# Tilting welding positioner, 3,000 kg

**Who and why**
- Fabrication shops that weld frames, housings and machine bases.
- Turning such work by crane is slow and risky. Every seam should come to the welder lying flat, at a good height.
- Product: a floor-standing hydraulic positioner that lifts, tilts and turns the work.
- Volume: 30 a year.

**Work and movement**
- Payload 3,000 kg with fixtures; centre of gravity up to 300 mm out from the table and 200 mm off its turning axis.
- Round table, 1,400 mm, for the M20 T-slot clamps that customers own.
- Level table: 1,600 mm high at most for loading, 1,900 mm at least when raised.
- Tilt: from 45° back to 135° forward of level. Level to upright must be possible at every height.
- Turn: endless, both ways, 0.05 to 0.5 rpm under full load.
- Full lift within 45 s, full tilt within 2 minutes.

**Safety**
- Must not tip under full load, even if floor anchors are missing.
- Work stays put after a power cut or a burst hose.
- Control by hand and by foot, away from the work; emergency stops at the operator and at the machine.

**Site**
- Floor space 3.3 x 1.8 m, on flat concrete 150 mm thick.
- Mass under 3,200 kg, for the usual workshop crane.
- Supply 400 V, three-phase, 16 A socket; rated power 4.3 kW.
- Indoors, with spatter and grinding dust.
- Welding return of 500 A at 60 % duty, on a path of its own and not through bearings.

# The design

## What 3,000 kg does at the end of its reach

The payload weighs 29.4 kN. Its centre lies 300 out from the table and 200 off the axis, so every axis has its own worst case. The turn must hold 29.4 x 0.2 = 5.9 kN m. If the table's face is 263 from the tilt axis, the load's centre is √(563² + 200²) = 597 from that axis, which gives 17.6 kN m. I estimate head and table at 1,040 kg, and they bring this to about 19 kN m.

## A swinging arm instead of a column

A column with a carriage lifts straight. But a 1,400 table needs about 750 of swing room in front of it, so the load hangs 1.35 m out and puts 40 kN m on guides that stand in spatter.

An arm needs only two plain pivots, and its swing adds to the tilt. With the pivot 860 high, an arm of 1,260 swinging from 14° to 52° brings the level face from 1,428 to 2,116.

The price is reach. With the arm low, the load's centre can lie 1,223 + 597 = 1,820 ahead of the pivot. A short base would then hang on its anchors. I run two side beams forward instead, with front pads centred 1,873 ahead, so the load always stands inside its feet. With the load's centre 200 to one side, one front pad could take 24 kN of payload and head. Over 1.18 m from the front cross beam that gives 98 MPa in a 140 x 200 x 8 box. S235 is enough.

## Lifting with two cylinders

Payload, head and arm together ask for 71 kN m with the arm low. One cylinder in the middle would push 164 kN against a cross box 1,010 wide, or 41 kN m of bending. Two cylinders, 840 apart, push 85 from the webs and leave about 7 kN m on each side.

The lever is 434 at the bottom and 304 at the top. Two 110 bores at 16 MPa, less 5 % for seals, give 289 kN, so 88 kN m at the top, where about 52 is needed. The full load takes 9 MPa.

The cylinders push harder than the weights press, so the pivot housings are pulled upward, by about 60 kN each. Eleven M12 bolts hold each one, at 5.5 kN a bolt. The arm turns on flanged bronze bushes on one 80 mm hardened shaft, which also lines up the two housings.

The arm's webs are 20 thick, with 12 mm flanges, in S355. At the lift pins, 51 kN m on a section modulus of 1,610 cm³ gives 32 MPa. With the load's centre 200 to one side, the nearer web sees about 41.

## Getting 180° of tilt from a crank

A crank and cylinder have no lever left at the ends of a 180° swing. I let the head swing 142° against the arm, and the arm's 38° supplies the rest. The ears stand 280 from the tilt axis, and the lever never falls below 89 in the working range.

Two cylinders of 125/56 x 535 pull with 298 kN there: 26.7 kN m, or 23.7 after pin friction, against 19. At the very end of the stroke about 21 is left. This is the tightest hydraulic margin. Two inductive switches stop the motion 1.5° earlier.

The head hangs on two 70 mm stub pins of 42CrMo4. They go in from outside, so a finished head can be hung between the webs.

## Turning slowly, and staying there

A hydraulic motor would share the pump, but a tenfold speed range down to 0.05 rpm is easier with an inverter. The table needs only 6.3 kN m x 0.052 rad/s = 330 W, so I can afford a double worm reducer, which locks itself. With 400:1 and a 20:140 gear pair the ratio is 2,800, and 1,420 rpm becomes 0.51.

The 1.1 kW motor gives 7.4 N m x 2,800 x 0.36, or just over 7.4 kN m, at the slowest speed. That efficiency is an assumption. A spring brake backs up the worm.

The table runs on a four-point slewing ring with a 672 ball race. Its open middle takes the welding return: a brass spindle, a rotary coupling, a copper bar and a 95 mm² cable to an insulated terminal.

## Flat seats on warped weldments

Neither the welded head nor the cast table is faced for the ring. Bolted straight down, the ring would take up their warp. Each side is set true on a bed of steel-filled epoxy, 2 mm under the ring and 3 mm under the table, and the screws are tightened after it cures.

## Making thirty a year

Thirty machines pay for no press tools. Plates are laser- or plasma-cut, cross members sawn from hollow section, bosses turned from hollow bar. Bores are finished in line after welding.

The table is a steel casting, poured face down. Casting forms the six T-slots, which would otherwise be long milling cuts. It asks for 1.2° of draft, and the mould parts at the slots' shoulders. Cylinders, valves, reducer, motors, ring and switchgear are bought.

## Oil, cables and a hose that bursts

A 7 cm³ pump delivers 10 L/min at 1,430 rpm. The lift then takes 28 s and the head's 142° 62 to 78 s, before pump leakage. With 6.3 cm³ the full tilt, which also needs the arm's swing, would take 118 s, and leakage would carry that past 2 minutes.

The rated tilt asks for about 13 MPa at the weakest lever. That is 2.2 kW in the oil, or 2.6 kW from the 3 kW motor if the pump's efficiency is 0.85, which I assume. At the relief valve's 16 MPa it would be 3.1 kW, just over the rating, but only for as long as a cylinder is held against its stop. Each cylinder carries a double counterbalance valve on its barrel, with steel pipes between the pair. All hoses lie upstream of these valves, so a burst hose drops nothing.

Cables pass through the arm in rubber-lined openings, with slack at both pivots.

## Building it and reaching it again

Lift cylinders go into the base and tilt cylinders into the arm. The arm is lowered in with shaft and housings. These are shimmed until the shaft turns by hand, then bolted, reamed and dowelled. Next come the head, the drive and the table, then tank and cabinet.

The whole turning drive comes off from behind on one plate. Its slots give 2 mm each way to set the mesh. With the table on, the hood over the pinion slides out by about 115 mm, which bares the mesh. Pins, pivots, ring and teeth have grease nipples.

## Check against the brief

- **Payload:** to be tested. By calculation lift, tilt and turn have the moment they need; the slewing ring's rating is still to be confirmed.
- **Table and clamps:** diameter met, 1,400. The 24 mm slots are as cast, so the clamps' fit is to be tested; they are closed at both ends, so T-nuts go in from behind.
- **Heights:** met, 1,428 and 2,116.
- **Tilt, 45° back to 135° forward:** met over the lift range, missed at any single height. Low, it runs from 7° back to 135° forward; high, from 45° back to 97° forward. This stays open until the buyer is asked; if one height must give it all, crank and tilt cylinders have to make way for a linkage or gear drive that keeps its lever over 180°.
- **Level to upright at every height:** met.
- **Turn:** endless, 0.05 to 0.51 rpm; torque at the slow end to be tested.
- **Times:** the lift is met by calculation, 28 s of 45. The full tilt's 120 s aren't shown yet. The full 180° of tilt also needs the arm's swing, so from 135° forward to 45° back it takes 78 + 28 = 106 s before pump leakage. If the pump loses 8%, which I assume, that makes 106 / 0.92 = 115 s. The full tilt is still to be timed, and the pump motor's load measured. Above a loss of about 11% the tilt is too slow, so the pump's real loss must be settled before release; if it is higher, a larger pump is needed and the motor's load must be worked out again.
- **Tipping:** met; the load's centre stays 53 behind the front pads' centres.
- **Power cut, burst hose:** valves, worm and brake hold; to be tested.
- **Controls:** met, with pendant, double pedal and two emergency stops.
- **Floor space:** met, about 2,930 x 1,560 with the pendant and its lead hung up.
- **Floor:** met; even on two pads of 250 x 220, machine and load press with 0.5 MPa, where C20/25 concrete carries over 10. Round one pad, half their weight shears the 150 slab with 27,000 / (940 x 150) = 0.2 MPa, under half of what that concrete takes without steel.
- **Mass:** estimated at 2,550 kg; to be weighed.
- **Supply:** the 16 A socket is met; pump, inverter and controls draw 6.6 + 3.1 + 0.7 = 10.4 A. The 4.3 kW is only the sum of the motors' shaft ratings, 3.0 and 1.1 kW, and about 0.2 kW of controls. The motors' losses come on top, so the buyer must say whether 4.3 kW limits the mains input; if so, that input has to be worked out, and the motors changed if it is higher.
- **Spatter and dust:** guard, shield, lip seals and wipers are fitted; to be tested.
- **Welding return:** separate path provided; heating at 500 A, and that no current strays through the bearings, to be tested.

Weak spots I accept: the table's face is ground by only about 0.4 mm, so deeper casting hollows remain, and facing on a vertical lathe would cure that. No axis reports its position.

One I don't accept: the cable slack at the head is short and needs a trial through the whole swing. The turn motor's 400 V cable, the earth and the welding return run there, and a torn one could give a shock, so before release their loops must be made longer, by as much as the trial shows, and still clear the moving head. These longer loops aren't in the model yet: it still has the short ones.

design.py (build123d, millimetres) builds the pieces and their assembly, and ends with product, the parts list, where each made piece names the folder of its shop programs. Its other words: bodies: what moves as one, the first standing still; joins: how the copies of a body hold; joints: a tree, each at 0 in the pose drawn; loops: pins that close a linkage; couples: gears, screws, belts and cables; cables: drawn only; order: each copy with the way it comes from, and how far; show: about six seconds of the product at work; beside: lies by the product; carries: the load of its use; yearly: how many are made in a year; spec: the ratings, loads, sizes and flows of such a product; turn: leaves its place by turning; drives: what moves each axis; tools: tool points with their payload; unit: two parts of one bought reducer or screw. Part 1 of 4:

FILE: design.py
"""Hydraulic lift, tilt and rotate welding positioner for 3,000 kg.

Each link has a frame with X forward, Y up and Z to the machine's left. Plates lie on XY and are placed in it.
"""
import math

from build123d import *


# ---- Axes
PIVOT_H = 860
ARM_L = 1260
ARM_ANGLE, ARM_LOW, ARM_HIGH = 33.5, 14, 52
TILT, TILT_BACK, TILT_OVER = 88, -45, 135  # the face against the level
TURN = 11
PAYLOAD, LOAD_OUT, LOAD_OFF = 3000, 300, 200

# ---- Metric coarse threads: pitch, tap drill, clearance hole, countersink
PITCH = {4: 0.7, 5: 0.8, 6: 1, 8: 1.25, 10: 1.5, 12: 1.75, 16: 2}
CORE = {4: 3.3, 6: 5, 8: 6.8, 10: 8.5, 12: 10.2, 16: 14}
CLEAR = {4: 4.5, 5: 5.5, 6: 6.6, 8: 9, 10: 11, 12: 13.5, 16: 17.5}
SINK = {8: 18, 10: 22.5, 12: 27}
DOWEL_D, DOWEL_L = 12, 40
NIPPLE_D, NIPPLE_PITCH, NIPPLE_THREAD = 10, 1, 10
CAP_THREAD, END_THREAD, TIP_THREAD, SHAFT_THREAD, SPINDLE_THREAD = 18, 22, 24, 30, 22  # blind threads
PLAY = 0.05  # off every pin and shaft
BEARING_GRIP = 0.01  # k5
HUB_PLAY = 0.02  # off a keyed seat
GRIP, BUSH_ROOM = 0.09, 0.12  # on a pressed bush, and in its bore, which the press closes by 0.08
EDGE = 1  # lead-in chamfer
VENT_D = 12

# ---- Base
PAD_L, PAD_W, PAD_T, ANCHOR_D, ANCHOR_AT = 250, 220, 20, 22, (70, 73)  # anchor holes
PAD_AT = ((-333, -1), (540, -1), (1873, 1))  # forward of the pivot, and the way that its anchor lies
BEAM_IN, BEAM_W, BEAM_H, BEAM_T = 635, 140, 200, 8
BEAM_MID, BEAM_HALF, BEAM_NOSE, BEAM_KNEE, BEAM_BEND = 760, 1105, 125, 76, 12
BASE_TOP = PAD_T + BEAM_H
BEAM_CORE = BEAM_H - 2 * BEAM_T
BEAM_END = ((BEAM_HALF + BEAM_NOSE, 0), (BEAM_HALF + BEAM_NOSE, BEAM_KNEE), (BEAM_HALF, BEAM_CORE))
FRONT_AT, FRONT_W = 607, 180
CROSS_AT, CROSS_W = (158, -260), 150
TUBE_T, TUBE_R = 8, 12
TIE_AT, TIE_H, TIE_L = 280, 150, CROSS_AT[0] - CROSS_AT[1] - CROSS_W
RAIL, RAIL_L, RAIL_R, RAIL_X = 80, 485, 12, (-280, 280, 470)
RAIL_Y = CROSS_W / 2 - CROSS_AT[1]
LASH_AT, LASH_R, LASH_OUT, LASH_T, LASH_D = (1825, 150), 32, 36, 12, 28
PEDESTAL_MID, PEDESTAL_W, PEDESTAL_T, STRIP_T, STRIP_BEND = 700, 100, 12, 10, 15
PEDESTAL_H = 485
PEDESTAL = ((-325, 0), (668, 0), (668, 104), (160, PEDESTAL_H), (-240, PEDESTAL_H))
SEAT_L, SEAT_W, SEAT_BACK, PEDESTAL_TOP_T, FOOT_T = 450, 160, 30, 27, 22
SHIM_T = 2  # a pack of leaves from 0.1 to 1: whole ones set a housing's height and half ones its lean; drawn as one
HOUSING_R, HOUSING_HALF, HOUSING_T = 100, 180, 80
FOOT_WELD, FOOT_HOLE = 8, 15  # the leg of the housing's fillet; a housing floats 1.5 each way until it is lined up on the shaft
FOOT_ROW = HOUSING_T / 2 + FOOT_WELD + 14  # the washers end 2 short of the weld's toe
OUTER_BOLTS, INNER_BOLTS = [80 * (k - 2.5) for k in range(6)], (-200, -140, 80, 140, 200)  # the inner row leaves room under the arm's boss
FOOT_BOLTS = [(x, FOOT_ROW) for x in OUTER_BOLTS] + [(x, -FOOT_ROW) for x in INNER_BOLTS]
FOOT_DOWELS = [(x, FOOT_ROW) for x in (-160, 160)]  # reamed through foot and seat once the housings are lined up
FOOT_Z = BASE_TOP + PEDESTAL_H + PEDESTAL_TOP_T + SHIM_T
HOUSING_DROP = PIVOT_H - FOOT_Z - FOOT_T
THRUST_DOWN, THRUST_DEEP = 75, 0.5  # the face that the bush's flange runs on is ground, down to the weld; the caps' holes end in it as grease pockets
PLATE_L, PLATE_H, PLATE_T, PLATE_AT = 220, 62, 1, (-200, 272)

# ---- Pivots
SHAFT_D, SPIGOT, GREASE_WAY, GREASE_HOLE, GREASE_END = 80, 4, 16, 6, 5
SHAFT_FLOAT = 2  # the shaft is screwed to its right cap, and ends short of the left one
SHAFT_HALF = PEDESTAL_MID + HOUSING_T / 2 - SPIGOT - SHAFT_FLOAT / 2
SHAFT_GREASE = 136  # from each end to its bush's groove
CAP_D, CAP_T, CAP_STEP_D, CAP_STEP, CAP_PCD = 135, 10, 90, 6, 112
END_PCD = 48  # the screws that lock a shaft or pin to its cap
BUSH_WALL, BUSH_FLANGE, BUSH_COLLAR, BUSH_GROOVE = 7.5, 9.5, 25, (1.5, 6)
PIVOT_BUSH_L, TILT_BUSH_L = 100, 80
PIVOT_BOSS_D, PIVOT_BOSS = 170, (495, 650 + THRUST_DEEP)
TILT_D, TILT_PIN_L, TILT_GREASE = 70, 175, 131
TIP_BOSS_D, TIP_BOSS = 180, (500, 585)
HEAD_BOSS_D, HEAD_BOSS = 150, (400, 490)
TILT_CAP_D, TILT_CAP_T, TILT_CAP_PCD, TILT_CAP_SCREWS = 200, 16, 150, 8
BORE_10, BORE_10_DEEP = 18, 10.5  # counterbore for M10
BOSS_STEP, BOSS_PLAY = 5, 0.5  # a boss stands with a shoulder on its plate

# ---- Arm: places are (along, up) from the pivot
WEB_IN, WEB_T, FLANGE_OUT, FLANGE_T, RIB_T = 505, 20, 600, 12, 12
ARM_REAR, NOSE_AT, NOSE_R = -130, (ARM_L, -21), 132
TOP_SLOPE, BOTTOM_SLOPE = 1.7, 5.7
RIB_AT = {"A": ARM_REAR + RIB_T / 2, "B": 195, "C": 405, "D": 672, "E": 882, "F": 1090}
RIB_W = FLANGE_OUT - WEB_IN - WEB_T
EYE_AT, EYE_CENTRE, EYE_R, EYE_D, EYE_T, EYE_FOOT = 990, (107, 114), 40, 28, 20, -15
ARM_DECK_V, ARM_DECK_T, ARM_DECK_END, ARM_DECK_HORN = 110, 8, (600, 200), 760
BOX_REAR, BOX_CORNER, BOX_FLOOR, BOX_T, BOX_BEND, BOX_SLOPE, BOX_BACK_T = -110, 20, -200, 10, 25, 65, 8
BOX_TOP = (BOX_CORNER + (ARM_DECK_V - BOX_FLOOR) / math.tan(math.radians(BOX_SLOPE)), ARM_DECK_V)
BOX_LINE = ((BOX_REAR - BOX_BACK_T, BOX_FLOOR), (BOX_CORNER, BOX_FLOOR), BOX_TOP)
DIAPHRAGM_T, DIAPHRAGM_HOLE = 12, 110
BULKHEAD_H, BULKHEAD_T, BULKHEAD_GAP = 100, 20, 180
DRIFT_D = 50
WINDOW, HOSE_WINDOW, WINDOW_V = (96, 56), 130, -150  # hose and cable ways
HOSE_WINDOW_UP, WALL_WAY, BULKHEAD_WAY, BULKHEAD_WAY_D = 70, (-410, 240), -170, 56
LINER, LINER_LIP, LINER_COLLAR = 3, 5, 20  # the rubber bush in each of them
SWITCH_D, SWITCH_GAP, SWITCH_WAY, SWITCH_WAY_D = 18, 4, (925, -12), 36
SWITCH_AT = ((925, 48), (925, -72))  # the cheek covers one of them at each end of the range, 1.5 degrees before the stroke ends

# ---- Cylinders, 16 MPa: pin to pin closed, where the barrel starts and ends, and where its valve sits
LIFT = dict(bore=110, rod=60, tube=135, stroke=260, closed=830, start=70, end=580, base=50, gland=110, eye=150, valve=280)
TILTER = dict(bore=125, rod=56, tube=140, stroke=535, closed=814, start=65, end=737, base=20, gland=60, eye=60, valve=150)
LIFT_SIDE, LIFT_FOOT, LIFT_PIN = 420, (375, 170), (470, 30)
TILT_SIDE, TILT_FOOT, CRANK = 280, (180, -110), (-55, -275)  # pins
PIN_D, ROD_EYE_D, ROD_EYE_W, EYE_GAP = 50, 100, 60, 3
LUG_T, LUG_R, BASE_LUG_R, TILT_LUG_HALF, EAR_HALF = 25, 60, 90, 110, 148
KEEPER_L, KEEPER_W, KEEPER_T, KEEPER_EDGE = 100, 34, 8, 16
KEEPER_SCREWS = [(-35, -35), (35, -35)]
PIN_HEAD, PIN_TIP, PIN_SLOT, SLOT_ROOT = 19, 3, 8.5, 0.5
PIN_GREASE = PIN_TIP + LUG_T + EYE_GAP + ROD_EYE_W / 2
VALVE_PAD, VALVE_L, VALVE_W, VALVE_H, PORT_PITCH, PORT_H = 12, 120, 60, 60, 82, 35
VALVE_SCREWS = [(x, y) for x in (-18, 18) for y in (-20, 20)]
PIPE_D, PIPE_WALL, UNION_L, SOCKET, TEE_ARM = 12, 1.5, 32, 18, 34

# ---- Head: places are (out, up) from the tilt axis
DECK_N, DECK_T, DECK_HALF, DECK_TOP, DECK_LOBE, DECK_HOLE = 110, 20, 490, 410, (160, 620), 400
DECK_BACK = DECK_N - DECK_T
CHEEK_IN, CHEEK_T, CHEEK_BACK = 460, 20, -110
CHEEK = ((DECK_BACK, -DECK_HALF), (DECK_BACK, 400), (40, 400), (CHEEK_BACK, 110), (CHEEK_BACK, -DECK_HALF))
SILL_W, SILL_AT, HEAD_RIB_W, HEAD_RIB_AT, WALL_T = 125, -470, 110, 115, 12
RING_SEAT_OD, RING_SEAT_ID, RING_SEAT_T = 690, 530, 20
# Head and table are too large to be faced, so neither side of the slewing ring bears on a welded or cast face. Each is set down true, on three shims,
# in a bed of steel-filled epoxy, which takes up the warp; its screws are drawn tight when that has cured
RING_BED, TABLE_BED = 2, 3  # on average
RING_BORE, RING_RACE, RING_H, RING_STEP, RING_PCD, RING_BALL = 560, 672, 50, 10, 600, 25
RING_N = DECK_N + RING_SEAT_T + RING_BED
MODULE, RING_TEETH, PINION_TEETH, BACKLASH = 6, 140, 20, 0.1  # off each gear: 0.2 in the mesh
PINION_AT = MODULE * (RING_TEETH + PINION_TEETH) / 2
PINION_W, PINION_BORE, PINION_HUB_D, PINION_HUB, PINION_RECESS_D, PINION_RECESS = 55, 50, 66, 16, 72, 10
BEARING_D, BEARING_OD, BEARING_W, BALL_D, CLIP_GROOVE = 55, 100, 21, 14.3, 3.15  # 6211, DIN 472
CARRIER_D, CARRIER_T, CARRIER_NOSE_D, CARRIER_L, CARRIER_BORE, CARRIER_SEAT = 250, 20, 140, 79, 90, 47
BEARING_FLOAT = 1  # each way: the reducer's own bearings locate the shaft, and this one's outer ring slides in its seat
DRIVE_T, DRIVE_HALF = 12, ((240, -125), (240, 80), (160, 125))  # on this plate the whole drive comes off from behind
DRIVE_BOLTS = [(x, y) for x in (-215, 215) for y in (-55, 55)]
MESH_SHIFT = 2  # each way in the plate's slots: the mesh is set at the ring's high spot
DRIVE_DOWELS = [(x, 0) for x, _ in DRIVE_BOLTS[::2]]  # reamed through plate and deck once the mesh is set
CARRIER_N = DECK_BACK - DRIVE_T - CARRIER_T
REDUCER_W, REDUCER_HALF, REDUCER_PCD, REDUCER_PILOT, HOLLOW_D, HOLLOW_L = 155, 140, 215, 180, 45, 170  # size 130
WORM_BIG, WORM_SMALL, FIRST_STAGE, MOTOR_SEAT, STAGES = 130, 63, 222, 95, (10, 40)
REDUCER_N = CARRIER_N - REDUCER_W / 2
COLLAR_D, KEY_W, KEY_H, KEY_L, LONG_KEY_L, KEY_DEEP, KEY_OVER = 64, 14, 9, 50, 125, 5.5, 3.8  # DIN 6885
END_PLATE_D, END_PLATE_T, DRAW = 68, 9, 1  # the shaft ends short, so that the plate draws the hub tight
SHAFT_COLLAR = HOLLOW_L - DRAW
SHAFT_SEAT = CARRIER_N + CARRIER_SEAT - (REDUCER_N - HOLLOW_L / 2 + DRAW)
PINION_SHAFT_L = SHAFT_SEAT + BEARING_W + PINION_HUB + PINION_W - PINION_RECESS - DRAW
# One long key in the reducer and two in the pinion: middle, length, the seat's diameter, and the angle round it
KEYS = [(SHAFT_COLLAR / 2, LONG_KEY_L, HOLLOW_D, 0), *[(PINION_SHAFT_L - 31, KEY_L, PINION_BORE, turn) for turn in (0, 180)]]
TURN_MOTOR = dict(flange=200, pcd=165, hole=12, pilot=130, shaft=24, out=50, key=8, body=174, long=258, box=98)  # IEC 90 B5
PUMP_MOTOR = dict(flange=250, pcd=215, hole=14.5, pilot=180, shaft=28, out=60, key=8, body=196, long=312, box=105)  # IEC 100 B5
MOTOR_FLANGE, MOTOR_NECK, MOTOR_FAN, BRAKE_D, BRAKE_L, BLOWER_L = 12, 62, 55, 103, 43, 70
GUARD_R, GUARD_T, GUARD_H, HOOD_R, GUARD_HOLE = 436, 3, 91, 85, 404
GUARD_FOOT_W, GUARD_FOOT_T, GUARD_SCREW_R, GUARD_FOOT_R = 40, 5, 462, 478
HOOD_GAP, HOOD_FOOT_L, HOOD_FOOT_Y, HOOD_SCREW_OUT = 1, 40, 455, 24  # the hood draws off sideways, and bares the mesh
SPINDLE_D, SPINDLE_NECK_D, SPINDLE_FLANGE_D, SPINDLE_FLANGE, SPINDLE_PCD, PILOT_D, PILOT_L = 40, 50, 100, 12, 72, 25, 8
COUPLING_L, COUPLING_UP, COUPLING_FLOAT = 60, 5, 0.5  # the coupling rides on the spindle, between its shoulder and an end plate
INSULATOR_D, INSULATOR_H, INSULATOR_AT, BAR_W, BAR_T, BAR_HOLES, BAR_LUG = 40, 40, 235, 50, 5, (70, 100), 165
STAY_D, STAY_L, STAY_THREAD, STAY_SLOT = 12, 10, 16, (22, 12.5)  # ISO 7379; the bar floats on its shoulder, which only stops it turning
EARTH_N = DECK_BACK - INSULATOR_H - (STAY_L - BAR_T) / 2
TERMINAL_AT = (-480, -CROSS_AT[1])
RING_NIPPLES = (97.5, 277.5)  # in the inner ring's bore, reached through the deck
BASE_EARTH, BOX_EARTH, DECK_EARTH, HEAD_EARTH = 600, (270, -482), (530, 205), (235, 70)  # bonding screws

# ---- Table
TABLE_D, TABLE_T, TABLE_PAD, TABLE_PAD_R, TABLE_BOSS_R = 1400, 40, 10, (345, 400), 70
DRAFT = 1.2  # a casting, as the plate is wider than the cutting table
SLOTS, SLOT_W, SLOT_R = 6, 24, (244, 629)  # for M20 clamp bolts
# Each slot is a T, open to the back: a nut, its washer and two threads (26) have 28 of room over the shield and 37 over the guard
TEE_SLOT_W, TEE_SLOT_DEEP, TEE_SLOT_ROOT = 42, 18, 2  # DIN 650 size 24
SCREWS, SCREW_PCD, SCREW_BORE, SCREW_DEEP = 24, 744, 25, 17.5  # counterbores for M16
WASHER_D, WASHER_T = 24.8, 2.5  # a counterbore ends in the drill's cone; a washer turned to that cone gives the head a flat seat
WASHER_CONE, COUNTERBORE = 0.3 * (WASHER_D - CLEAR[16]), SCREW_DEEP + WASHER_T - 0.3 * (SCREW_BORE - WASHER_D)
CENTRING_R, CENTRING_DEEP = [350 + 35 * k for k in range(10)], 1
RIM_R, RIM_T, RIM_H = 686, 10, 60
SPACER_T, TABLE_DOWEL_AT, TABLE_DOWEL_DEEP = 19, 15, 22  # the ring's own dowel holes are the jig for the faceplate's
TABLE_DOWEL_L, TABLE_DOWEL_SET = 70, 30  # pressed so deep into the toothed ring, they pass clear through spacer and shield, and locate the faceplate
SHIELD_R, SHIELD_T = 420, 2  # it keeps what falls through the slots off the ring's seal and teeth
SPACER_N = RING_N + RING_STEP + RING_H
TABLE_N = SPACER_N + SPACER_T + SHIELD_T
FACE_Z = TABLE_PAD + TABLE_T
TEE_SLOT_Z = TABLE_PAD + TEE_SLOT_DEEP
SPINDLE_NECK = TABLE_N - (EARTH_N + COUPLING_UP + COUPLING_L / 2 + COUPLING_FLOAT)
SPINDLE_L = SPINDLE_NECK + COUPLING_L + 2 * COUPLING_FLOAT

# ---- Power unit
TANK_Y, TANK_L, TANK_W, TANK_H, TANK_T, TANK_BEND = 585, 660, 344, 290, 3, 4
SKID_W, SKID_L, SKID_T, SKID_SCREWS = 60, 480, 8, (-222, 222)
RAIL_MID = TANK_Y - RAIL_Y - RAIL_L / 2
TANK_FRAME_W, TANK_FRAME_T, TANK_FLANGE, LID_T, PUMP_HOLE = 36, 8, 28, 12, 180  # the flange turns outward: its bolts lie outside the seal
GASKET_T, STOP_T, STOP_HOLE = 2, 1.6, 17  # a washer in each of the gasket's holes sets its squeeze at 20 %
LID_L, LID_W = TANK_L + 2 * TANK_FLANGE, TANK_W + 2 * TANK_FLANGE
LID_SCREWS = [(i * (LID_L - TANK_FLANGE) / 4, j * (LID_W - TANK_FLANGE) / 2) for i in range(-2, 3) for j in (-1, 0, 1) if j or abs(i) == 2]
LID_Z = BASE_TOP + SKID_T + TANK_H + TANK_FRAME_T + STOP_T
DRAIN_D, DRAIN_PITCH, DRAIN_BOSS_D, DRAIN_BOSS_T, DRAIN_RING = 16, 1.5, 40, 12, 1.5  # DIN 908
MANIFOLD_AT, MANIFOLD_SIZE, MANIFOLD_SCREWS = (-215, 0), (130, 180, 90), ((-50, 75), (50, -75))
MANIFOLD_PORTS, MANIFOLD_RETURN, FEED_D, FEED_L = (-45, -15, 15, 45), 50, 30, 40
RELIEF_AT, UNLOADER_AT, COIL_PLUGS = -45, 50, (60, -60)
PUMP_PORT, PIPE_BEND = (74, 150), 36  # out from the pump's axis and down from the lid
SOLENOID_AT = (-26, 26)
SOLENOID_SCREWS = [(x, y) for x in (-15.5, 15.5) for y in (-20.25, 20.25)]  # ISO 4401 size 03
BREATHER_AT, BREATHER_D, BELL_FLANGE = (250, -80), 22, 12
OIL_FILTER_AT, OIL_FILTER_D, OIL_FILTER_FLANGE, OIL_FILTER_INLET = (230, 70), 64, 10, (80, 32)
OIL_FILTER_SCREWS = [(-45, 0), (45, 0)]

# ---- Cabinet: X along its width, Y up, Z toward the door
CABINET_X, CABINET_W, CABINET_H, CABINET_D, SHEET_T, SHEET_BEND = 380, 400, 560, 174, 2, 2
JAMB, DOOR_T, DOOR_LAP, HINGE_D, HINGE_L, HINGE_Y = 27, 3, 8, 12, 60, (90, 470)
FLOOR_T, DOOR_GAP, SEAL_W, SEAL_T = 5, 2.2, 6, 3  # the soft foam is squeezed by 27 %, and loads the cam with 60 N
DOOR_STOP = (-100, CABINET_H - JAMB - 5)  # a screw under the frame's top edge: the shut door can't be lifted off its pins
CABINET_SCREWS, FILTER_AT, FILTER, FILTER_HOLE = (-150, 150), (245, 90), 112, 88
FILTER_SCREWS = [(x, y) for x in (-49, 49) for y in (-49, 49)]
PANEL_W, PANEL_H, PANEL_T, STANDOFF = 340, 500, 3, 15
PANEL_SCREWS = [(x, CABINET_H / 2 + y) for x in (-158, 158) for y in (-235, 235)]
DIN_L, DIN_Y, DIN_SCREWS = 290, (475, 355, 75), (-135, 135)  # EN 60715, 35 x 7.5
INVERTER_AT, INVERTER_SIZE, TRANSFORMER_AT, TRANSFORMER_SIZE = (-95, 205), (90, 130, 130), (95, 215), (96, 84, 100)
UNIT_EAR = 9
GLAND_D, FLOOR_GLANDS, ROOF_GLANDS, WALL_GLANDS, GLAND_Z = 20, (-150, -105, -60, -15), (-105, -60, -15, 30, 75, 120), (70, 115, 160), 150
DEVICE_D, DEVICE_HOLE = 22, 22.3  # IEC 60947-5-1
DEVICES = dict(power=(40, 490), alarm=(40, 430), main=(40, 330), stop=(40, 130), source=(-50, 100), sense=(130, 100), reset=(-50, 430))
STUD_D, STUD_L, DOOR_STUD, PANEL_STUD, FLOOR_STUD = 6, 16, (-110, 325), (-152, 112), (60, GLAND_Z)  # protective earth
LOCK_AT, LOCK_D = (151, 280), 19
PEDAL_AT, PLUG_AT, MAGNET_D, MAGNET_T, MAGNETS = (150, 1020), (-150, 1150), 40, 8, ((0, -50), (0, 50))
PENDANT_Y, PEG_UP = 435, 104  # the pendant hangs on a peg, and its magnets keep it there

# ---- Catalogue parts
INTERNAL_CIRCLIP_T = 3  # ring thickness
INTERNAL_CIRCLIP_LUG = 9.2  # height of the lugs, across the ring
INTERNAL_CIRCLIP_B = 8.4  # ring's width opposite the gap
INTERNAL_CIRCLIP_HOLE = 3.5  # plier holes
INTERNAL_CIRCLIP_GROOVE = 103.5  # groove diameter
INTERNAL_CIRCLIP_GAP = 12.0  # gap between the lugs, fitted
GREASE_NIPPLE_D = 10  # thread, major diameter
GREASE_NIPPLE_DEEP = 5.5  # length of the thread
GREASE_NIPPLE_AF = 11  # hexagon, across flats
GREASE_NIPPLE_BODY = 3  # height of the hexagon
GREASE_NIPPLE_ANGLE = 0  # the head's lean from the thread's axis
GREASE_NIPPLE_Z = 3  # height at which the head's axis leaves the thread's
GREASE_NIPPLE_OUT = 0  # along the head's axis to its foot
GREASE_NIPPLE_HEAD = 6.5  # diameter of the head's bead, which the coupler grips


def polar(radius, angle, centre=(0, 0)):
    return centre[0] + radius * math.cos(math.radians(angle)), centre[1] + radius * math.sin(math.radians(angle))


def heading(a, b):
    return math.degrees(math.atan2(b[1] - a[1], b[0] - a[0]))


def circle_of(pcd, count, first=0):
    return [polar(pcd / 2, first + 360 * k / count) for k in range(count)]


def tangent(point, radius, side):
    """Where a line from the point touches a circle about the origin."""
    return polar(radius, heading((0, 0), point) + side * math.degrees(math.acos(radius / math.hypot(*point))))


def web_top(along):
    x, y = polar(NOSE_R, 90 - TOP_SLOPE, NOSE_AT)
    return along, y + (x - along) * math.tan(math.radians(TOP_SLOPE))


def web_bottom(along):
    x, y = polar(NOSE_R, BOTTOM_SLOPE - 90, NOSE_AT)
    return along, y - (x - along) * math.tan(math.radians(BOTTOM_SLOPE))


def bent_through(points, radius):
    """Legs and left-hand bends (angle, inside radius) of a plate whose inside follows the points."""
    turns = [(heading(b, c) - heading(a, b)) % 360 for a, b, c in zip(points, points[1:], points[2:])]
    setback = [0, *(radius * math.tan(math.radians(turn / 2)) for turn in turns), 0]
    steps = []
    for k, (a, b) in enumerate(zip(points, points[1:])):
        steps += [math.dist(a, b) - setback[k] - setback[k + 1], *[(turn, radius) for turn in turns[k:k + 1]]]
    return steps


NOSE_TOP, NOSE_BOTTOM = polar(NOSE_R, 90 - TOP_SLOPE, NOSE_AT), polar(NOSE_R, BOTTOM_SLOPE - 90, NOSE_AT)
FRONT_SLOPE, BACK_SLOPE = heading(PEDESTAL[2], PEDESTAL[3]), heading(PEDESTAL[4], PEDESTAL[0])
FRONT_LINE = (*PEDESTAL[1:3], polar(STRIP_T / math.tan(math.radians(FRONT_SLOPE)), FRONT_SLOPE, PEDESTAL[3]))
BACK_LINE = (polar(STRIP_T / math.tan(math.radians(BACK_SLOPE)), BACK_SLOPE, PEDESTAL[4]), PEDESTAL[0])
TANK_LINE = [(side * (TANK_W / 2 - TANK_T), up) for side, up in ((-1, TANK_H), (-1, TANK_T), (1, TANK_T), (1, TANK_H))]
CABINET_LINE = [(side * (CABINET_W / 2 - SHEET_T), out) for side, out in ((-1, CABINET_D), (-1, SHEET_T), (1, SHEET_T), (1, CABINET_D))]
GUARD_OPEN = math.degrees(math.asin(HOOD_R / (GUARD_R + GUARD_T)))
HOOD_LEG = PINION_AT - (GUARD_R + GUARD_T) * math.cos(math.radians(GUARD_OPEN)) - HOOD_GAP
HOOD_CROWN = Location((HOOD_LEG + HOOD_R + GUARD_T, HOOD_R, 0), (0, 90, 0))
FOLDS = dict(
    beam_cap=(bent_through(BEAM_END, BEAM_BEND), BEAM_T, BEAM_W),
    pedestal_front=(bent_through(FRONT_LINE, STRIP_BEND), STRIP_T, PEDESTAL_W),
    nose_flange=([(180 - TOP_SLOPE - BOTTOM_SLOPE, NOSE_R)], FLANGE_T, FLANGE_OUT - WEB_IN),
    belly_plate=(bent_through(BOX_LINE, BOX_BEND), BOX_T, 2 * WEB_IN),
    guard_band=([(180 - GUARD_OPEN, GUARD_R)], GUARD_T, GUARD_H),
    guard_hood=([HOOD_LEG, (180, HOOD_R), HOOD_LEG], GUARD_T, GUARD_H),
    tank_shell=(bent_through(TANK_LINE, TANK_BEND), TANK_T, TANK_L - 2 * TANK_T),
    cabinet_shell=(bent_through(CABINET_LINE, SHEET_BEND), SHEET_T, CABINET_H - 2 * SHEET_T),
)
TILT_LUG_ROOT = (TILT_FOOT[0] - BOX_CORNER) * math.sin(math.radians(BOX_SLOPE)) - (TILT_FOOT[1] - BOX_FLOOR) * math.cos(math.radians(BOX_SLOPE)) - BOX_T
BACK_WINDOWS = [(ARM_DECK_V - WINDOW_V, z) for z in (HOSE_WINDOW, WALL_WAY[0])]
TABLE_SCREWS = circle_of(SCREW_PCD, SCREWS, 180 / SCREWS)
TABLE_DOWELS = circle_of(SCREW_PCD, 2, TABLE_DOWEL_AT)
RING_SCREWS, RING_DOWELS = circle_of(RING_PCD, SCREWS), circle_of(RING_PCD, 2, 180 / SCREWS)
REDUCER_SCREWS, GUARD_SCREWS = circle_of(REDUCER_PCD, 8, 22.5), circle_of(2 * GUARD_SCREW_R, 4, 45)
HOOD_SCREWS = [(side * (HOOD_R + GUARD_T + HOOD_SCREW_OUT), HOOD_FOOT_Y) for side in (1, -1)]
END_SCREWS, SHAFT_SCREWS = circle_of(END_PCD, 2), circle_of(END_PCD, 4, 45)
CAP_SCREWS, TIP_SCREWS, SPINDLE_SCREWS = circle_of(CAP_PCD, 4, 45), circle_of(TILT_CAP_PCD, TILT_CAP_SCREWS, 22.5), circle_of(SPINDLE_PCD, 4, 45)
TURN_MOTOR_BOLTS, PUMP_MOTOR_BOLTS = circle_of(TURN_MOTOR["pcd"], 4, 45), circle_of(PUMP_MOTOR["pcd"], 4, 45)
UNIT_SCREWS = [(x, y + side * (size[1] / 2 + UNIT_EAR)) for (x, y), size in ((INVERTER_AT, INVERTER_SIZE), (TRANSFORMER_AT, TRANSFORMER_SIZE)) for side in (-1, 1)]
RAIL_SCREWS = [(x, y) for y in DIN_Y for x in DIN_SCREWS]
UP, DOWN = (Align.CENTER, Align.CENTER, Align.MIN), (Align.CENTER, Align.CENTER, Align.MAX)
ALONG = (Align.MIN, Align.CENTER, Align.MIN)


# ---- Shared features
def turned(*profile):
    """A closed profile of (radius, z) corners, for a revolve about Z."""
    with BuildSketch(Plane.XZ) as sketch:
        Polygon(*profile, align=None)
    return sketch.sketch


def blind(diameter, depth, thread=0, thread_depth=0):
    """The room of a blind hole from z = 0 down, with the drill's point and, if it is tapped, its thread."""
    mouth = [(thread / 2, 0), (thread / 2, -thread_depth), (diameter / 2, -thread_depth)] if thread else [(diameter / 2, 0)]
    with BuildPart() as hole:
        revolve(turned((0, 0), *mouth, (diameter / 2, -depth), (0, -depth - 0.3 * diameter)), Axis.Z)
    return hole.part


def tapped(size, depth):
    return blind(CORE[size], depth + 3 * PITCH[size], size, depth)


def folded(steps, thick):
    """The section of a plate that starts along X and bends to the left."""
    at, way, edges = (0, 0), 0, []
    for step in steps:
        if isinstance(step, tuple):
            angle, radius = step
            centre = polar(radius, way + 90, at)
            edges += [Edge.make_three_point_arc(*(polar(r, way - 90 + angle * f, centre) for f in (0, 0.5, 1))) for r in (radius, radius + thick)]
            at, way = polar(radius, way - 90 + angle, centre), way + angle
        else:
            end = polar(step, way, at)
            edges += [Edge.make_line(polar(t, way - 90, at), polar(t, way - 90, end)) for t in (0, thick)]
            at = end
    return Face(Wire([*edges, Edge.make_line((0, 0), (0, -thick)), Edge.make_line(at, polar(thick, way - 90, at))]))


def bent_plate(name):
    steps, thick, width = FOLDS[name]
    with BuildPart() as plate:
        extrude(folded(steps, thick), width / 2, both=True)
    return plate.part


def flat_bar(length, width, thick, holes=(), diameter=0):
    with BuildPart() as bar:
        Box(length, width, thick, align=ALONG)
        if holes:
            with Locations(*holes):
                Hole(diameter / 2)
    return bar.part


def box_section(width, height, length, radius, holes, diameter):
    """A hollow section along Z, with holes in its +Y wall."""
    with BuildPart() as tube:
        with BuildSketch():
            RectangleRounded(width, height, radius)
            RectangleRounded(width - 2 * TUBE_T, height - 2 * TUBE_T, radius - TUBE_T, mode=Mode.SUBTRACT)
        extrude(amount=length / 2, both=True)
        with Locations(*[Location((0, height / 2, z), (-90, 0, 0)) for z in holes]):
            Cylinder(diameter / 2, 2 * TUBE_T, align=DOWN, mode=Mode.SUBTRACT)
    return tube.part


def involute(teeth):
    """A 20 degree spur gear's outline, a tooth on X."""
    pitch, pressure = MODULE * teeth / 2, math.radians(20)
    base, root, tip = pitch * math.cos(pressure), pitch - 1.25 * MODULE, pitch + MODULE
    inv = lambda a: math.tan(a) - a
    thick = MODULE * math.pi / 2 - BACKLASH
    half = lambda r: math.degrees(thick / 2 / pitch + inv(pressure) - inv(math.acos(min(base / r, 1))))
    start, count, edges = max(base, root), 4 if root < base else 2, []
    radii = [start + (tip - start) * (k / count) ** 1.5 for k in range(count + 1)]
    for k in range(teeth):
        mid = 360 * k / teeth
        for side in (-1, 1):
            flank = [polar(r, mid + side * half(r)) for r in radii]
            edges += [Edge.make_three_point_arc(*flank[i:i + 3]) for i in range(0, count, 2)]
            if root < base:
                edges.append(Edge.make_line(polar(root, mid + side * half(root)), flank[0]))
        edges.append(Edge.make_three_point_arc(*(polar(tip, mid + side * half(tip)) for side in (-1, 0, 1))))
        edges.append(Edge.make_three_point_arc(polar(root, mid + half(root)), polar(root, mid + 180 / teeth), polar(root, mid + 360 / teeth - half(root))))
    return Face(Wire(edges))


def lug(outline, radius=0):
    """A cylinder's lug: its pin at the origin, its root toward -Y, tapped for the keeper."""
    with BuildPart() as plate:
        with BuildSketch():
            Polygon(*outline, align=None)
            Circle(radius)
        extrude(amount=LUG_T)
        Hole(PIN_D / 2)
        with Locations(*KEEPER_SCREWS):
            Hole(10 / 2)
    return plate.part


def boss(diameter, bore, span, body):
    """Both spans are measured from the machine's middle; outside the body it is stepped down to pass its plate."""
    with BuildPart() as tube:
        Cylinder(diameter / 2 - BOSS_STEP, span[1] - span[0], align=UP)
        with Locations((0, 0, body[0] - span[0])):
            Cylinder(diameter / 2, body[1] - body[0], align=UP)
        Hole(bore / 2)
        ends = tube.edges().filter_by(GeomType.CIRCLE).group_by(Axis.Z)
        chamfer(ends[0] + ends[-1], EDGE)
    return tube.part


def flanged_bush(bore, length):
    """The flange's underside is z = 0; a grease groove runs round the middle of the bore."""
    with BuildPart() as bush:
        Cylinder(bore / 2 + BUSH_COLLAR, BUSH_FLANGE, align=UP)
        Cylinder(bore / 2 + BUSH_WALL + GRIP / 2, length, align=DOWN)
        Hole((bore + BUSH_ROOM) / 2)
        ends = bush.edges().filter_by(GeomType.CIRCLE).group_by(Axis.Z)
        chamfer(ends[0] + ends[-1], EDGE)
        with Locations((0, 0, -length / 2)):
            Cylinder(bore / 2 + BUSH_GROOVE[0], BUSH_GROOVE[1], mode=Mode.SUBTRACT)
    return bush.part


def cylinder_pin(eye):
    """z = 0 is the face of the lug that bears the keeper."""
    length = eye + 2 * (EYE_GAP + LUG_T) + PIN_TIP
    with BuildPart() as pin:
        with Locations((0, 0, -PIN_HEAD)):
            Cylinder((PIN_D - PLAY) / 2, PIN_HEAD + length, align=UP)
        chamfer(pin.edges().filter_by(GeomType.CIRCLE), 2 * EDGE)
        with BuildSketch(Plane.YZ), Locations((-KEEPER_EDGE - PIN_D / 2, -PIN_SLOT / 2)):
            RectangleRounded(PIN_D, PIN_SLOT, SLOT_ROOT)
        extrude(amount=PIN_D, both=True, mode=Mode.SUBTRACT)
        with Locations((0, 0, length)):
            add(blind(NIPPLE_D - NIPPLE_PITCH, PIN_GREASE + GREASE_END, NIPPLE_D, NIPPLE_THREAD), mode=Mode.SUBTRACT)
        with Locations(Location((0, 0, length - PIN_GREASE), (0, 90, 0))):
            Cylinder(GREASE_HOLE / 2, PIN_D, mode=Mode.SUBTRACT)
    return pin.part


# ---- Base
def make_anchor_pad():
    with BuildPart() as pad:
        Box(PAD_L, PAD_W, PAD_T, align=UP)
        fillet(pad.edges().filter_by(Axis.Z), 10)
        with Locations(ANCHOR_AT):
            Hole(ANCHOR_D / 2)
    return pad.part


def make_beam_side():
    with BuildPart() as plate:
        with BuildSketch() as outline:
            Polygon(*BEAM_END, *[(-x, y) for x, y in reversed(BEAM_END)], align=None)
            fillet(outline.vertices().group_by(Axis.Y)[1], BEAM_BEND)
        extrude(amount=BEAM_T)
    return plate.part


def make_beam_top():
    return flat_bar(2 * BEAM_HALF, BEAM_W, BEAM_T)


def make_beam_bottom():
    return flat_bar(2 * (BEAM_HALF + BEAM_NOSE + BEAM_T), BEAM_W, BEAM_T, [(BEAM_HALF / 2, 0)], VENT_D)


def make_beam_cap():
    return bent_plate("beam_cap")


def make_front_beam():
    return box_section(FRONT_W, BEAM_H, 2 * BEAM_IN, TUBE_R, [0], VENT_D)


def make_middle_beam():
    return box_section(CROSS_W, BEAM_H, 2 * BEAM_IN, TUBE_R, [0], VENT_D)


def make_rear_beam():
    """Its top is tapped for the welding return's terminal and for the frame's earth."""
    with BuildPart() as tube:
        add(box_section(CROSS_W, BEAM_H, 2 * BEAM_IN, TUBE_R, [-TERMINAL_AT[0]], 10))
        with Locations(Location((0, BEAM_H / 2, -BASE_EARTH), (-90, 0, 0))):
            Cylinder(STUD_D / 2, 2 * TUBE_T, align=DOWN, mode=Mode.SUBTRACT)
        with Locations(Location((0, -BEAM_H / 2, 0), (90, 0, 0))):
            Cylinder(VENT_D / 2, 2 * TUBE_T, align=DOWN, mode=Mode.SUBTRACT)
    return tube.part


def make_tie_beam():
    return box_section(CROSS_W, TIE_H, TIE_L, TUBE_R, [0], VENT_D)


def make_tank_rail():
    return box_section(RAIL, RAIL, RAIL_L, RAIL_R, [RAIL_MID + y for y in SKID_SCREWS], 8)


def make_cabinet_rail():
    return box_section(RAIL, 2 * RAIL, RAIL_L, RAIL_R, [RAIL_MID + y for y in CABINET_SCREWS], 8)


def make_lashing_eye():
    with BuildPart() as plate:
        with BuildSketch():
            Rectangle(LASH_OUT, 2 * LASH_R, align=(Align.MAX, Align.CENTER))
            Circle(LASH_R)
        extrude(amount=LASH_T)
        Hole(LASH_D / 2)
    return plate.part


def make_base_lug():
    half, top, bottom = FRONT_AT - FRONT_W / 2 - LIFT_FOOT[0], BASE_TOP - 2 * TUBE_R - LIFT_FOOT[1], PAD_T + 2 * TUBE_R - LIFT_FOOT[1]
    return lug([(-half, bottom), (half, bottom), (half, top), tangent((half, top), BASE_LUG_R, 1), tangent((-half, top), BASE_LUG_R, -1), (-half, top)], BASE_LUG_R)


def make_pedestal_side():
    with BuildPart() as plate:
        with BuildSketch() as outline:
            Polygon(*PEDESTAL, align=None)
            fillet(outline.vertices().group_by(Axis.Y)[1], STRIP_BEND)
        extrude(amount=PEDESTAL_T)
    return plate.part


def make_pedestal_front():
    return bent_plate("pedestal_front")


def make_pedestal_back():
    return flat_bar(math.dist(*BACK_LINE), PEDESTAL_W, STRIP_T, [(PEDESTAL_H - 40, 0)], VENT_D)


def seat_plate(thick, bolt_hole, dowel_hole):
    """For the left pedestal: X runs to the rear, Y outward."""
    with BuildPart() as plate:
        Box(SEAT_L, SEAT_W, thick, align=UP)
        with Locations(*FOOT_BOLTS):
            Hole(bolt_hole / 2)
        with Locations(*FOOT_DOWELS):
            Hole(dowel_hole / 2)
    return plate.part


def make_pedestal_top():
    return seat_plate(PEDESTAL_TOP_T, 12, DOWEL_D)


def make_right_pedestal_top():
    return mirror(make_pedestal_top(), Plane.XZ)


def make_housing_shim():
    return seat_plate(SHIM_T, FOOT_HOLE, FOOT_HOLE)


def make_housing_foot():
    return seat_plate(FOOT_T, FOOT_HOLE, DOWEL_D)


def make_right_housing_foot():
    return mirror(make_housing_foot(), Plane.XZ)


def make_pivot_housing():
    corner = (HOUSING_HALF, -HOUSING_DROP + 10)
    x, y = tangent(corner, HOUSING_R, 1)
    with BuildPart() as housing:
        with BuildSketch():
            Polygon((-HOUSING_HALF, -HOUSING_DROP), (HOUSING_HALF, -HOUSING_DROP), corner, (x, y), (-x, y), (-corner[0], corner[1]), align=None)
            Circle(HOUSING_R)
        extrude(amount=HOUSING_T)
        Hole(SHAFT_D / 2)
        with Locations((0, -THRUST_DOWN)):
            Box(2 * HOUSING_HALF, 2 * HOUSING_R, THRUST_DEEP, align=(Align.CENTER, Align.MIN, Align.MIN), mode=Mode.SUBTRACT)
        chamfer(housing.edges().filter_by(GeomType.CIRCLE).group_by(SortBy.RADIUS)[0], EDGE)
        with Locations(*[(*p, HOUSING_T) for p in CAP_SCREWS]):
            Hole(8 / 2, CAP_THREAD)
        with Locations(*[Location((*p, THRUST_DEEP), (180, 0, 0)) for p in CAP_SCREWS]):
            CounterSinkHole(CORE[8] / 2, CLEAR[8] / 2, counter_sink_angle=90)
    return housing.part


def make_pivot_shaft():
    with BuildPart() as shaft:
        Cylinder((SHAFT_D - PLAY) / 2, 2 * SHAFT_HALF)
        chamfer(shaft.edges().filter_by(GeomType.CIRCLE), 0.4)
        for turn in (0, 180):
            end = Rot(0, turn, 0) * Pos(0, 0, SHAFT_HALF)
            with Locations(end):
                add(blind(GREASE_WAY, SHAFT_GREASE + GREASE_END), mode=Mode.SUBTRACT)
            with Locations(end * Location((0, 0, -SHAFT_GREASE), (-90, 0, 0))):
                Cylinder(GREASE_HOLE / 2, SHAFT_D, align=UP, mode=Mode.SUBTRACT)
        with Locations(*[Location((*p, -SHAFT_HALF), (180, 0, 0)) for p in SHAFT_SCREWS]):
            add(tapped(10, END_THREAD), mode=Mode.SUBTRACT)
    return shaft.part


def make_pivot_cap():
    with BuildPart() as cap:
        Cylinder(CAP_D / 2, CAP_T, align=UP)
        Cylinder(CAP_STEP_D / 2, CAP_T + CAP_STEP, align=UP)
        Cylinder(SHAFT_D / 2 - PLAY, SPIGOT, align=DOWN)
        rims = cap.edges().filter_by(GeomType.CIRCLE).group_by(Axis.Z)
        chamfer([rims[0][0], rims[2].sort_by(SortBy.RADIUS)[-1], rims[3][0]], EDGE)
        Hole(NIPPLE_D / 2)
        with Locations(*[(*p, CAP_T) for p in CAP_SCREWS]):
            CounterSinkHole(CLEAR[8] / 2, SINK[8] / 2, counter_sink_angle=90)
    return cap.part


def make_shaft_cap():
    with BuildPart() as cap:
        add(make_pivot_cap())
        with Locations(*[(*p, CAP_T + CAP_STEP) for p in SHAFT_SCREWS]):
            CounterSinkHole(CLEAR[10] / 2, SINK[10] / 2, counter_sink_angle=90)
    return cap.part


def make_rating_plate():
    with BuildPart() as plate:
        Box(PLATE_L, PLATE_H, PLATE_T, align=UP)
        fillet(plate.edges().filter_by(Axis.Z), 3)
    return plate.part


def make_foot_pin():
    return cylinder_pin(LIFT["eye"])


def make_cylinder_pin():
    return cylinder_pin(ROD_EYE_W)


def make_keeper():
    with BuildPart() as plate:
        with BuildSketch(), Locations((0, -KEEPER_EDGE - 0.5 - KEEPER_W / 2)):
            RectangleRounded(KEEPER_L, KEEPER_W, 4)
        extrude(amount=KEEPER_T)
        with Locations(*KEEPER_SCREWS):
            Hole(CLEAR[10] / 2)
    return plate.part


# ---- Arm
def arm_web(switches):
    with BuildPart() as web:
        with BuildSketch():
            Polygon(web_top(ARM_REAR), web_bottom(ARM_REAR), NOSE_BOTTOM, NOSE_TOP, align=None)
            with Locations(NOSE_AT):
                Circle(NOSE_R)
        extrude(amount=WEB_T)
        Hole(PIVOT_BOSS_D / 2 - BOSS_STEP + BOSS_PLAY)
        with Locations((ARM_L, 0)):
            Hole(TIP_BOSS_D / 2 - BOSS_STEP + BOSS_PLAY)
        with Locations(LIFT_PIN):  # for the grease gun and a drift
            Hole(DRIFT_D / 2)
        if switches:
            with Locations(*switches):
                Hole(SWITCH_D / 2 + 0.25)
            with Locations(SWITCH_WAY):
                Hole(SWITCH_WAY_D / 2)
    return web.part


def make_left_web():
    return arm_web(())


def make_right_web():
    return arm_web(SWITCH_AT)


def make_top_flange():
    return flat_bar(math.dist(NOSE_TOP, web_top(ARM_REAR)), FLANGE_OUT - WEB_IN, FLANGE_T)


def make_bottom_flange():
    return flat_bar(math.dist(NOSE_BOTTOM, web_bottom(ARM_REAR)), FLANGE_OUT - WEB_IN, FLANGE_T)


def make_nose_flange():
    return bent_plate("nose_flange")


def arm_rib(letter):
    front = RIB_AT[letter] + RIB_T / 2
    return flat_bar(web_top(front)[1] - web_bottom(front)[1], RIB_W, RIB_T)


def make_rib_a():
    return arm_rib("A")


def make_rib_b():
    return arm_rib("B")


def make_rib_c():
    return arm_rib("C")


def make_rib_d():
    return arm_rib("D")


def make_rib_e():
    return arm_rib("E")


def make_rib_f():
    return arm_rib("F")


def make_boss_rib():
    return flat_bar(web_top(RIB_T / 2)[1] - PIVOT_BOSS_D / 2, RIB_W, RIB_T)

def make_lifting_eye():
    """X runs outward from the web, Y up; it is notched round the top flange."""
    under = web_top(EYE_AT + EYE_T / 2)[1]
    foot = (0, EYE_FOOT), (45, EYE_FOOT)
    touch = tangent((foot[1][0] - EYE_CENTRE[0], foot[1][1] - EYE_CENTRE[1]), EYE_R, 1)
    with BuildPart() as plate:
        with BuildSketch():
            Polygon(*foot, (EYE_CENTRE[0] + touch[0], EYE_CENTRE[1] + touch[1]), (EYE_CENTRE[0], under), (0, under), align=None)
            with Locations(EYE_CENTRE):
                Circle(EYE_R)
            with Locations((RIB_W, under)):
                Rectangle(RIB_W, 2 * EYE_R, align=(Align.MAX, Align.MIN), mode=Mode.SUBTRACT)
        extrude(amount=EYE_T)
        with Locations(EYE_CENTRE):
            Hole(EYE_D / 2)
    return plate.part


def make_arm_deck():
    """Its front is cut back for the head's swing."""
    half = [(BOX_LINE[0][0], WEB_IN), (ARM_DECK_HORN, WEB_IN), (ARM_DECK_HORN, WEB_IN - 30), ARM_DECK_END]
    with BuildPart() as deck:
        with BuildSketch():
            Polygon(*[(x, -y) for x, y in half], *reversed(half), align=None)
        extrude(amount=ARM_DECK_T)
        with Locations(DECK_EARTH):
            Hole(STUD_D / 2)
    return deck.part


def make_belly_plate():
    corner = BOX_CORNER - BOX_LINE[0][0]
    wall = Plane(origin=(corner, 0, 0), x_dir=(0, 0, 1), z_dir=(*polar(1, BOX_SLOPE + 90), 0))
    with BuildPart() as plate:
        add(bent_plate("belly_plate"))
        with BuildSketch(wall):
            with Locations((HOSE_WINDOW, HOSE_WINDOW_UP)):
                SlotOverall(*WINDOW)
            with Locations(WALL_WAY):
                SlotOverall(*WINDOW)
        extrude(amount=-BOX_T, mode=Mode.SUBTRACT)
    return plate.part


def make_box_back():
    with BuildPart() as plate:
        Box(ARM_DECK_V - BOX_FLOOR, 2 * WEB_IN, BOX_BACK_T, align=ALONG)
        with BuildSketch(), Locations(*BACK_WINDOWS):
            SlotOverall(*WINDOW, rotation=90)
        extrude(amount=BOX_BACK_T, mode=Mode.SUBTRACT)
        with Locations(BOX_EARTH):
            Hole(STUD_D / 2)
    return plate.part


def make_diaphragm():
    with BuildPart() as plate:
        with BuildSketch() as outline:
            Polygon((BOX_REAR, BOX_FLOOR), *BOX_LINE[1:], (BOX_REAR, ARM_DECK_V), align=None)
            fillet(outline.vertices().group_by(Axis.Y)[0].sort_by(Axis.X)[-1], BOX_BEND)
        extrude(amount=DIAPHRAGM_T)
        Hole(DIAPHRAGM_HOLE / 2)
    return plate.part


def make_bulkhead():
    return flat_bar(BULKHEAD_H, 2 * WEB_IN, BULKHEAD_T, [(BULKHEAD_H / 2, BULKHEAD_WAY)], BULKHEAD_WAY_D)


def make_lift_lug():
    half, root = BULKHEAD_GAP / 2, LIFT_PIN[1] - ARM_DECK_V
    top = root + BULKHEAD_H
    return lug([(-half, root), (half, root), (half, top), tangent((half, top), LUG_R, 1), tangent((-half, top), LUG_R, -1), (-half, top)], LUG_R)


def make_tilt_lug():
    corners = (-TILT_LUG_HALF, -TILT_LUG_ROOT), (TILT_LUG_HALF, -TILT_LUG_ROOT)
    toes = [(x, y + 15) for x, y in corners]
    return lug([*corners, toes[1], tangent(toes[1], LUG_R, 1), tangent(toes[0], LUG_R, -1), toes[0]], LUG_R)


def make_pivot_boss():
    return boss(PIVOT_BOSS_D, SHAFT_D + 2 * BUSH_WALL, PIVOT_BOSS, (WEB_IN + WEB_T, PIVOT_BOSS[1]))


def make_pivot_bush():
    return flanged_bush(SHAFT_D, PIVOT_BUSH_L)


def make_tip_boss():
    with BuildPart() as tube:
        add(boss(TIP_BOSS_D, TILT_D, TIP_BOSS, (WEB_IN + WEB_T, TIP_BOSS[1])))
        with Locations(*[(*p, TIP_BOSS[1] - TIP_BOSS[0]) for p in TIP_SCREWS]):
            add(tapped(10, TIP_THREAD), mode=Mode.SUBTRACT)
    return tube.part


def make_tilt_pin():
    with BuildPart() as pin:
        Cylinder((TILT_D - PLAY) / 2, TILT_PIN_L, align=DOWN)
        chamfer(pin.edges().filter_by(GeomType.CIRCLE), 2 * EDGE)
        add(blind(GREASE_WAY, TILT_GREASE + GREASE_END), mode=Mode.SUBTRACT)
        with Locations(*END_SCREWS):
            add(tapped(10, END_THREAD), mode=Mode.SUBTRACT)
        with Locations(Location((0, 0, -TILT_GREASE), (-90, 0, 0))):
            Cylinder(GREASE_HOLE / 2, TILT_D, align=UP, mode=Mode.SUBTRACT)
    return pin.part


def make_tilt_cap():
    with BuildPart() as cap:
        Cylinder(TILT_CAP_D / 2, TILT_CAP_T, align=UP)
        Cylinder(TILT_D / 2 - PLAY, SPIGOT, align=DOWN)
        rims = cap.edges().filter_by(GeomType.CIRCLE).group_by(Axis.Z)
        chamfer(rims[0] + rims[-1], EDGE)
        Hole(NIPPLE_D / 2)
        with Locations(*[(*p, TILT_CAP_T) for p in TIP_SCREWS + END_SCREWS]):
            CounterBoreHole(CLEAR[10] / 2, BORE_10 / 2, BORE_10_DEEP)
    return cap.part


# ---- Head
def make_head_deck():
    half = [(DECK_HALF, -DECK_HALF), (DECK_HALF, DECK_TOP), DECK_LOBE]
    with BuildPart() as deck:
        with BuildSketch() as outline:
            Polygon(*half, *[(-x, y) for x, y in reversed(half)], align=None)
            fillet(outline.vertices().group_by(Axis.Y)[-1], 60)
        extrude(amount=DECK_T)
        Hole(DECK_HOLE / 2)
        with Locations((0, PINION_AT)):
            Hole(CARRIER_NOSE_D / 2 + MESH_SHIFT + 1)
            with Locations(*DRIVE_BOLTS):
                Hole(16 / 2)
            with Locations(*DRIVE_DOWELS):
                Hole(DOWEL_D / 2)
        with Locations(HEAD_EARTH):
            Hole(STUD_D / 2)
        with Locations(*GUARD_SCREWS, *HOOD_SCREWS):
            Hole(8 / 2)
        with Locations((INSULATOR_AT, 0)):
            Hole(10 / 2)
    return deck.part


def make_ring_seat():
    with BuildPart() as ring:
        Cylinder(RING_SEAT_OD / 2, RING_SEAT_T, align=UP)
        Hole(RING_SEAT_ID / 2)
        with Locations(*RING_SCREWS):
            Hole(16 / 2)
        with Locations(*RING_DOWELS):
            Hole(DOWEL_D / 2)
    return ring.part


def make_cheek():
    with BuildPart() as plate:
        with BuildSketch():
            Polygon(*CHEEK, align=None)
        extrude(amount=CHEEK_T)
        Hole(HEAD_BOSS_D / 2 - BOSS_STEP + BOSS_PLAY)
    return plate.part


def make_head_sill():
    return flat_bar(SILL_W, 2 * CHEEK_IN, WALL_T)


def make_head_rib():
    return flat_bar(HEAD_RIB_W, 2 * CHEEK_IN, WALL_T)


def make_crank_ear():
    root = CRANK[0] - DECK_BACK
    toes = (-EAR_HALF, root + 15), (EAR_HALF, root + 80)
    return lug([(-EAR_HALF, root), (EAR_HALF, root), toes[1], tangent(toes[1], LUG_R, 1), tangent(toes[0], LUG_R, -1), toes[0]], LUG_R)


def make_head_boss():
    return boss(HEAD_BOSS_D, TILT_D + 2 * BUSH_WALL, HEAD_BOSS, (HEAD_BOSS[0], CHEEK_IN))


def make_tilt_bush():
    return flanged_bush(TILT_D, TILT_BUSH_L)


def make_ring_bed():
    with BuildPart() as bed:
        Cylinder(RING_RACE / 2 - 1, RING_BED, align=UP)
        Hole(RING_BORE / 2)
        with Locations(*RING_SCREWS):
            Hole(CLEAR[16] / 2)
        with Locations(*RING_DOWELS):
            Hole(CLEAR[12] / 2)
    return bed.part


def make_drive_plate():
    with BuildPart() as plate:
        with BuildSketch() as outline:
            Polygon(*DRIVE_HALF, *[(-x, y) for x, y in reversed(DRIVE_HALF)], align=None)
            fillet(outline.vertices(), 20)
            with Locations(*DRIVE_BOLTS):
                SlotCenterToCenter(2 * MESH_SHIFT, CLEAR[16], rotation=90, mode=Mode.SUBTRACT)
        extrude(amount=DRIVE_T)
        Hole(CARRIER_NOSE_D / 2 + 1)
        with Locations(*DRIVE_DOWELS):
            Hole(DOWEL_D / 2)
        with Locations(*[(*p, DRIVE_T) for p in REDUCER_SCREWS]):
            CounterSinkHole(CLEAR[12] / 2, SINK[12] / 2, counter_sink_angle=90)
    return plate.part


def make_bearing_carrier():
    with BuildPart() as carrier:
        Cylinder(CARRIER_D / 2, CARRIER_T, align=UP)
        Cylinder(CARRIER_NOSE_D / 2 - PLAY, CARRIER_L, align=UP)
        Hole(CARRIER_BORE / 2)
        Cylinder(REDUCER_PILOT / 2, SPIGOT + 1, align=UP, mode=Mode.SUBTRACT)
        with Locations((0, 0, CARRIER_SEAT - BEARING_FLOAT)):
            Cylinder(BEARING_OD / 2, CARRIER_L, align=UP, mode=Mode.SUBTRACT)
        ends = carrier.edges().filter_by(GeomType.CIRCLE).group_by(Axis.Z)
        chamfer(ends[0] + ends[-1], EDGE)
        with Locations((0, 0, CARRIER_SEAT + BEARING_W + BEARING_FLOAT)):
            Cylinder(INTERNAL_CIRCLIP_GROOVE / 2, CLIP_GROOVE, align=UP, mode=Mode.SUBTRACT)
        with Locations(*REDUCER_SCREWS):
            Hole(CLEAR[12] / 2)
    return carrier.part


def make_pinion_shaft():
    with BuildPart() as shaft:
        Cylinder((HOLLOW_D - HUB_PLAY) / 2, SHAFT_COLLAR, align=UP)
        with Locations((0, 0, SHAFT_COLLAR)):
            Cylinder(COLLAR_D / 2, SHAFT_SEAT - SHAFT_COLLAR, align=UP)
            Cylinder((BEARING_D + BEARING_GRIP) / 2, SHAFT_SEAT + BEARING_W - DRAW - SHAFT_COLLAR, align=UP)
            Cylinder((PINION_BORE - HUB_PLAY) / 2, PINION_SHAFT_L - SHAFT_COLLAR, align=UP)
        ends = shaft.edges().filter_by(GeomType.CIRCLE).group_by(Axis.Z)
        chamfer([*ends[0], *ends[-1], ends[-2].sort_by(SortBy.RADIUS)[-1]], EDGE)
        for at, length, diameter, turn in KEYS:
            with BuildSketch(Plane.YZ.rotated((0, 0, turn)).offset(diameter / 2 - KEY_DEEP)), Locations((0, at)):
                SlotOverall(length, KEY_W, rotation=90)
            extrude(amount=KEY_H, mode=Mode.SUBTRACT)
        with Locations(Pos(0, 0, PINION_SHAFT_L), Rot(180, 0, 0)):
            add(tapped(12, SHAFT_THREAD), mode=Mode.SUBTRACT)
    return shaft.part


def make_pinion():
    with BuildPart() as pinion:
        with BuildSketch() as teeth:
            add(involute(PINION_TEETH))
            fillet([corner for corner in teeth.vertices() if math.hypot(corner.X, corner.Y) < MODULE * (PINION_TEETH / 2 - 1)], MODULE / 2)
        extrude(amount=PINION_W, dir=(0, 0, 1))
        Cylinder(PINION_HUB_D / 2, PINION_HUB, align=DOWN)
        with Locations((0, 0, PINION_W)):
            CounterBoreHole(PINION_BORE / 2, PINION_RECESS_D / 2, PINION_RECESS)
        chamfer(pinion.edges().group_by(Axis.Z)[0].sort_by(SortBy.RADIUS)[0], 0.5)
        Box(PINION_BORE + 2 * KEY_OVER, KEY_W, 2 * PINION_W, mode=Mode.SUBTRACT)
    return pinion.part


def make_end_plate():
    with BuildPart() as plate:
        Cylinder(END_PLATE_D / 2, END_PLATE_T, align=UP)
        chamfer(plate.edges().filter_by(GeomType.CIRCLE).sort_by(Axis.Z)[-1], EDGE)
        with Locations((0, 0, END_PLATE_T)):
            CounterSinkHole(CLEAR[12] / 2, SINK[12] / 2, counter_sink_angle=90)
    return plate.part


def make_guard_band():
    return bent_plate("guard_band")


def make_guard_hood():
    with BuildPart() as hood:
        add(bent_plate("guard_hood"))
        with Locations(HOOD_CROWN):  # the nipple that greases the teeth
            Cylinder(NIPPLE_D / 2, 2 * GUARD_T, align=DOWN, mode=Mode.SUBTRACT)
    return hood.part


def make_guard_cover():
    with BuildPart() as cover:
        with BuildSketch():
            Circle(GUARD_R + GUARD_T)
            Circle(GUARD_HOLE, mode=Mode.SUBTRACT)
            Rectangle(2 * (HOOD_R + GUARD_T + HOOD_GAP), PINION_AT, align=(Align.CENTER, Align.MIN), mode=Mode.SUBTRACT)
        extrude(amount=GUARD_T)
    return cover.part


def make_hood_cover():
    with BuildPart() as cover:
        with BuildSketch():
            SlotCenterPoint((0, PINION_AT - HOOD_LEG), (0, PINION_AT), 2 * (HOOD_R + GUARD_T))
            Circle(GUARD_HOLE, mode=Mode.SUBTRACT)
        extrude(amount=GUARD_T)
    return cover.part


def make_hood_foot():
    return flat_bar(HOOD_FOOT_L, GUARD_FOOT_W, GUARD_FOOT_T, [(HOOD_SCREW_OUT, 0)], CLEAR[8])
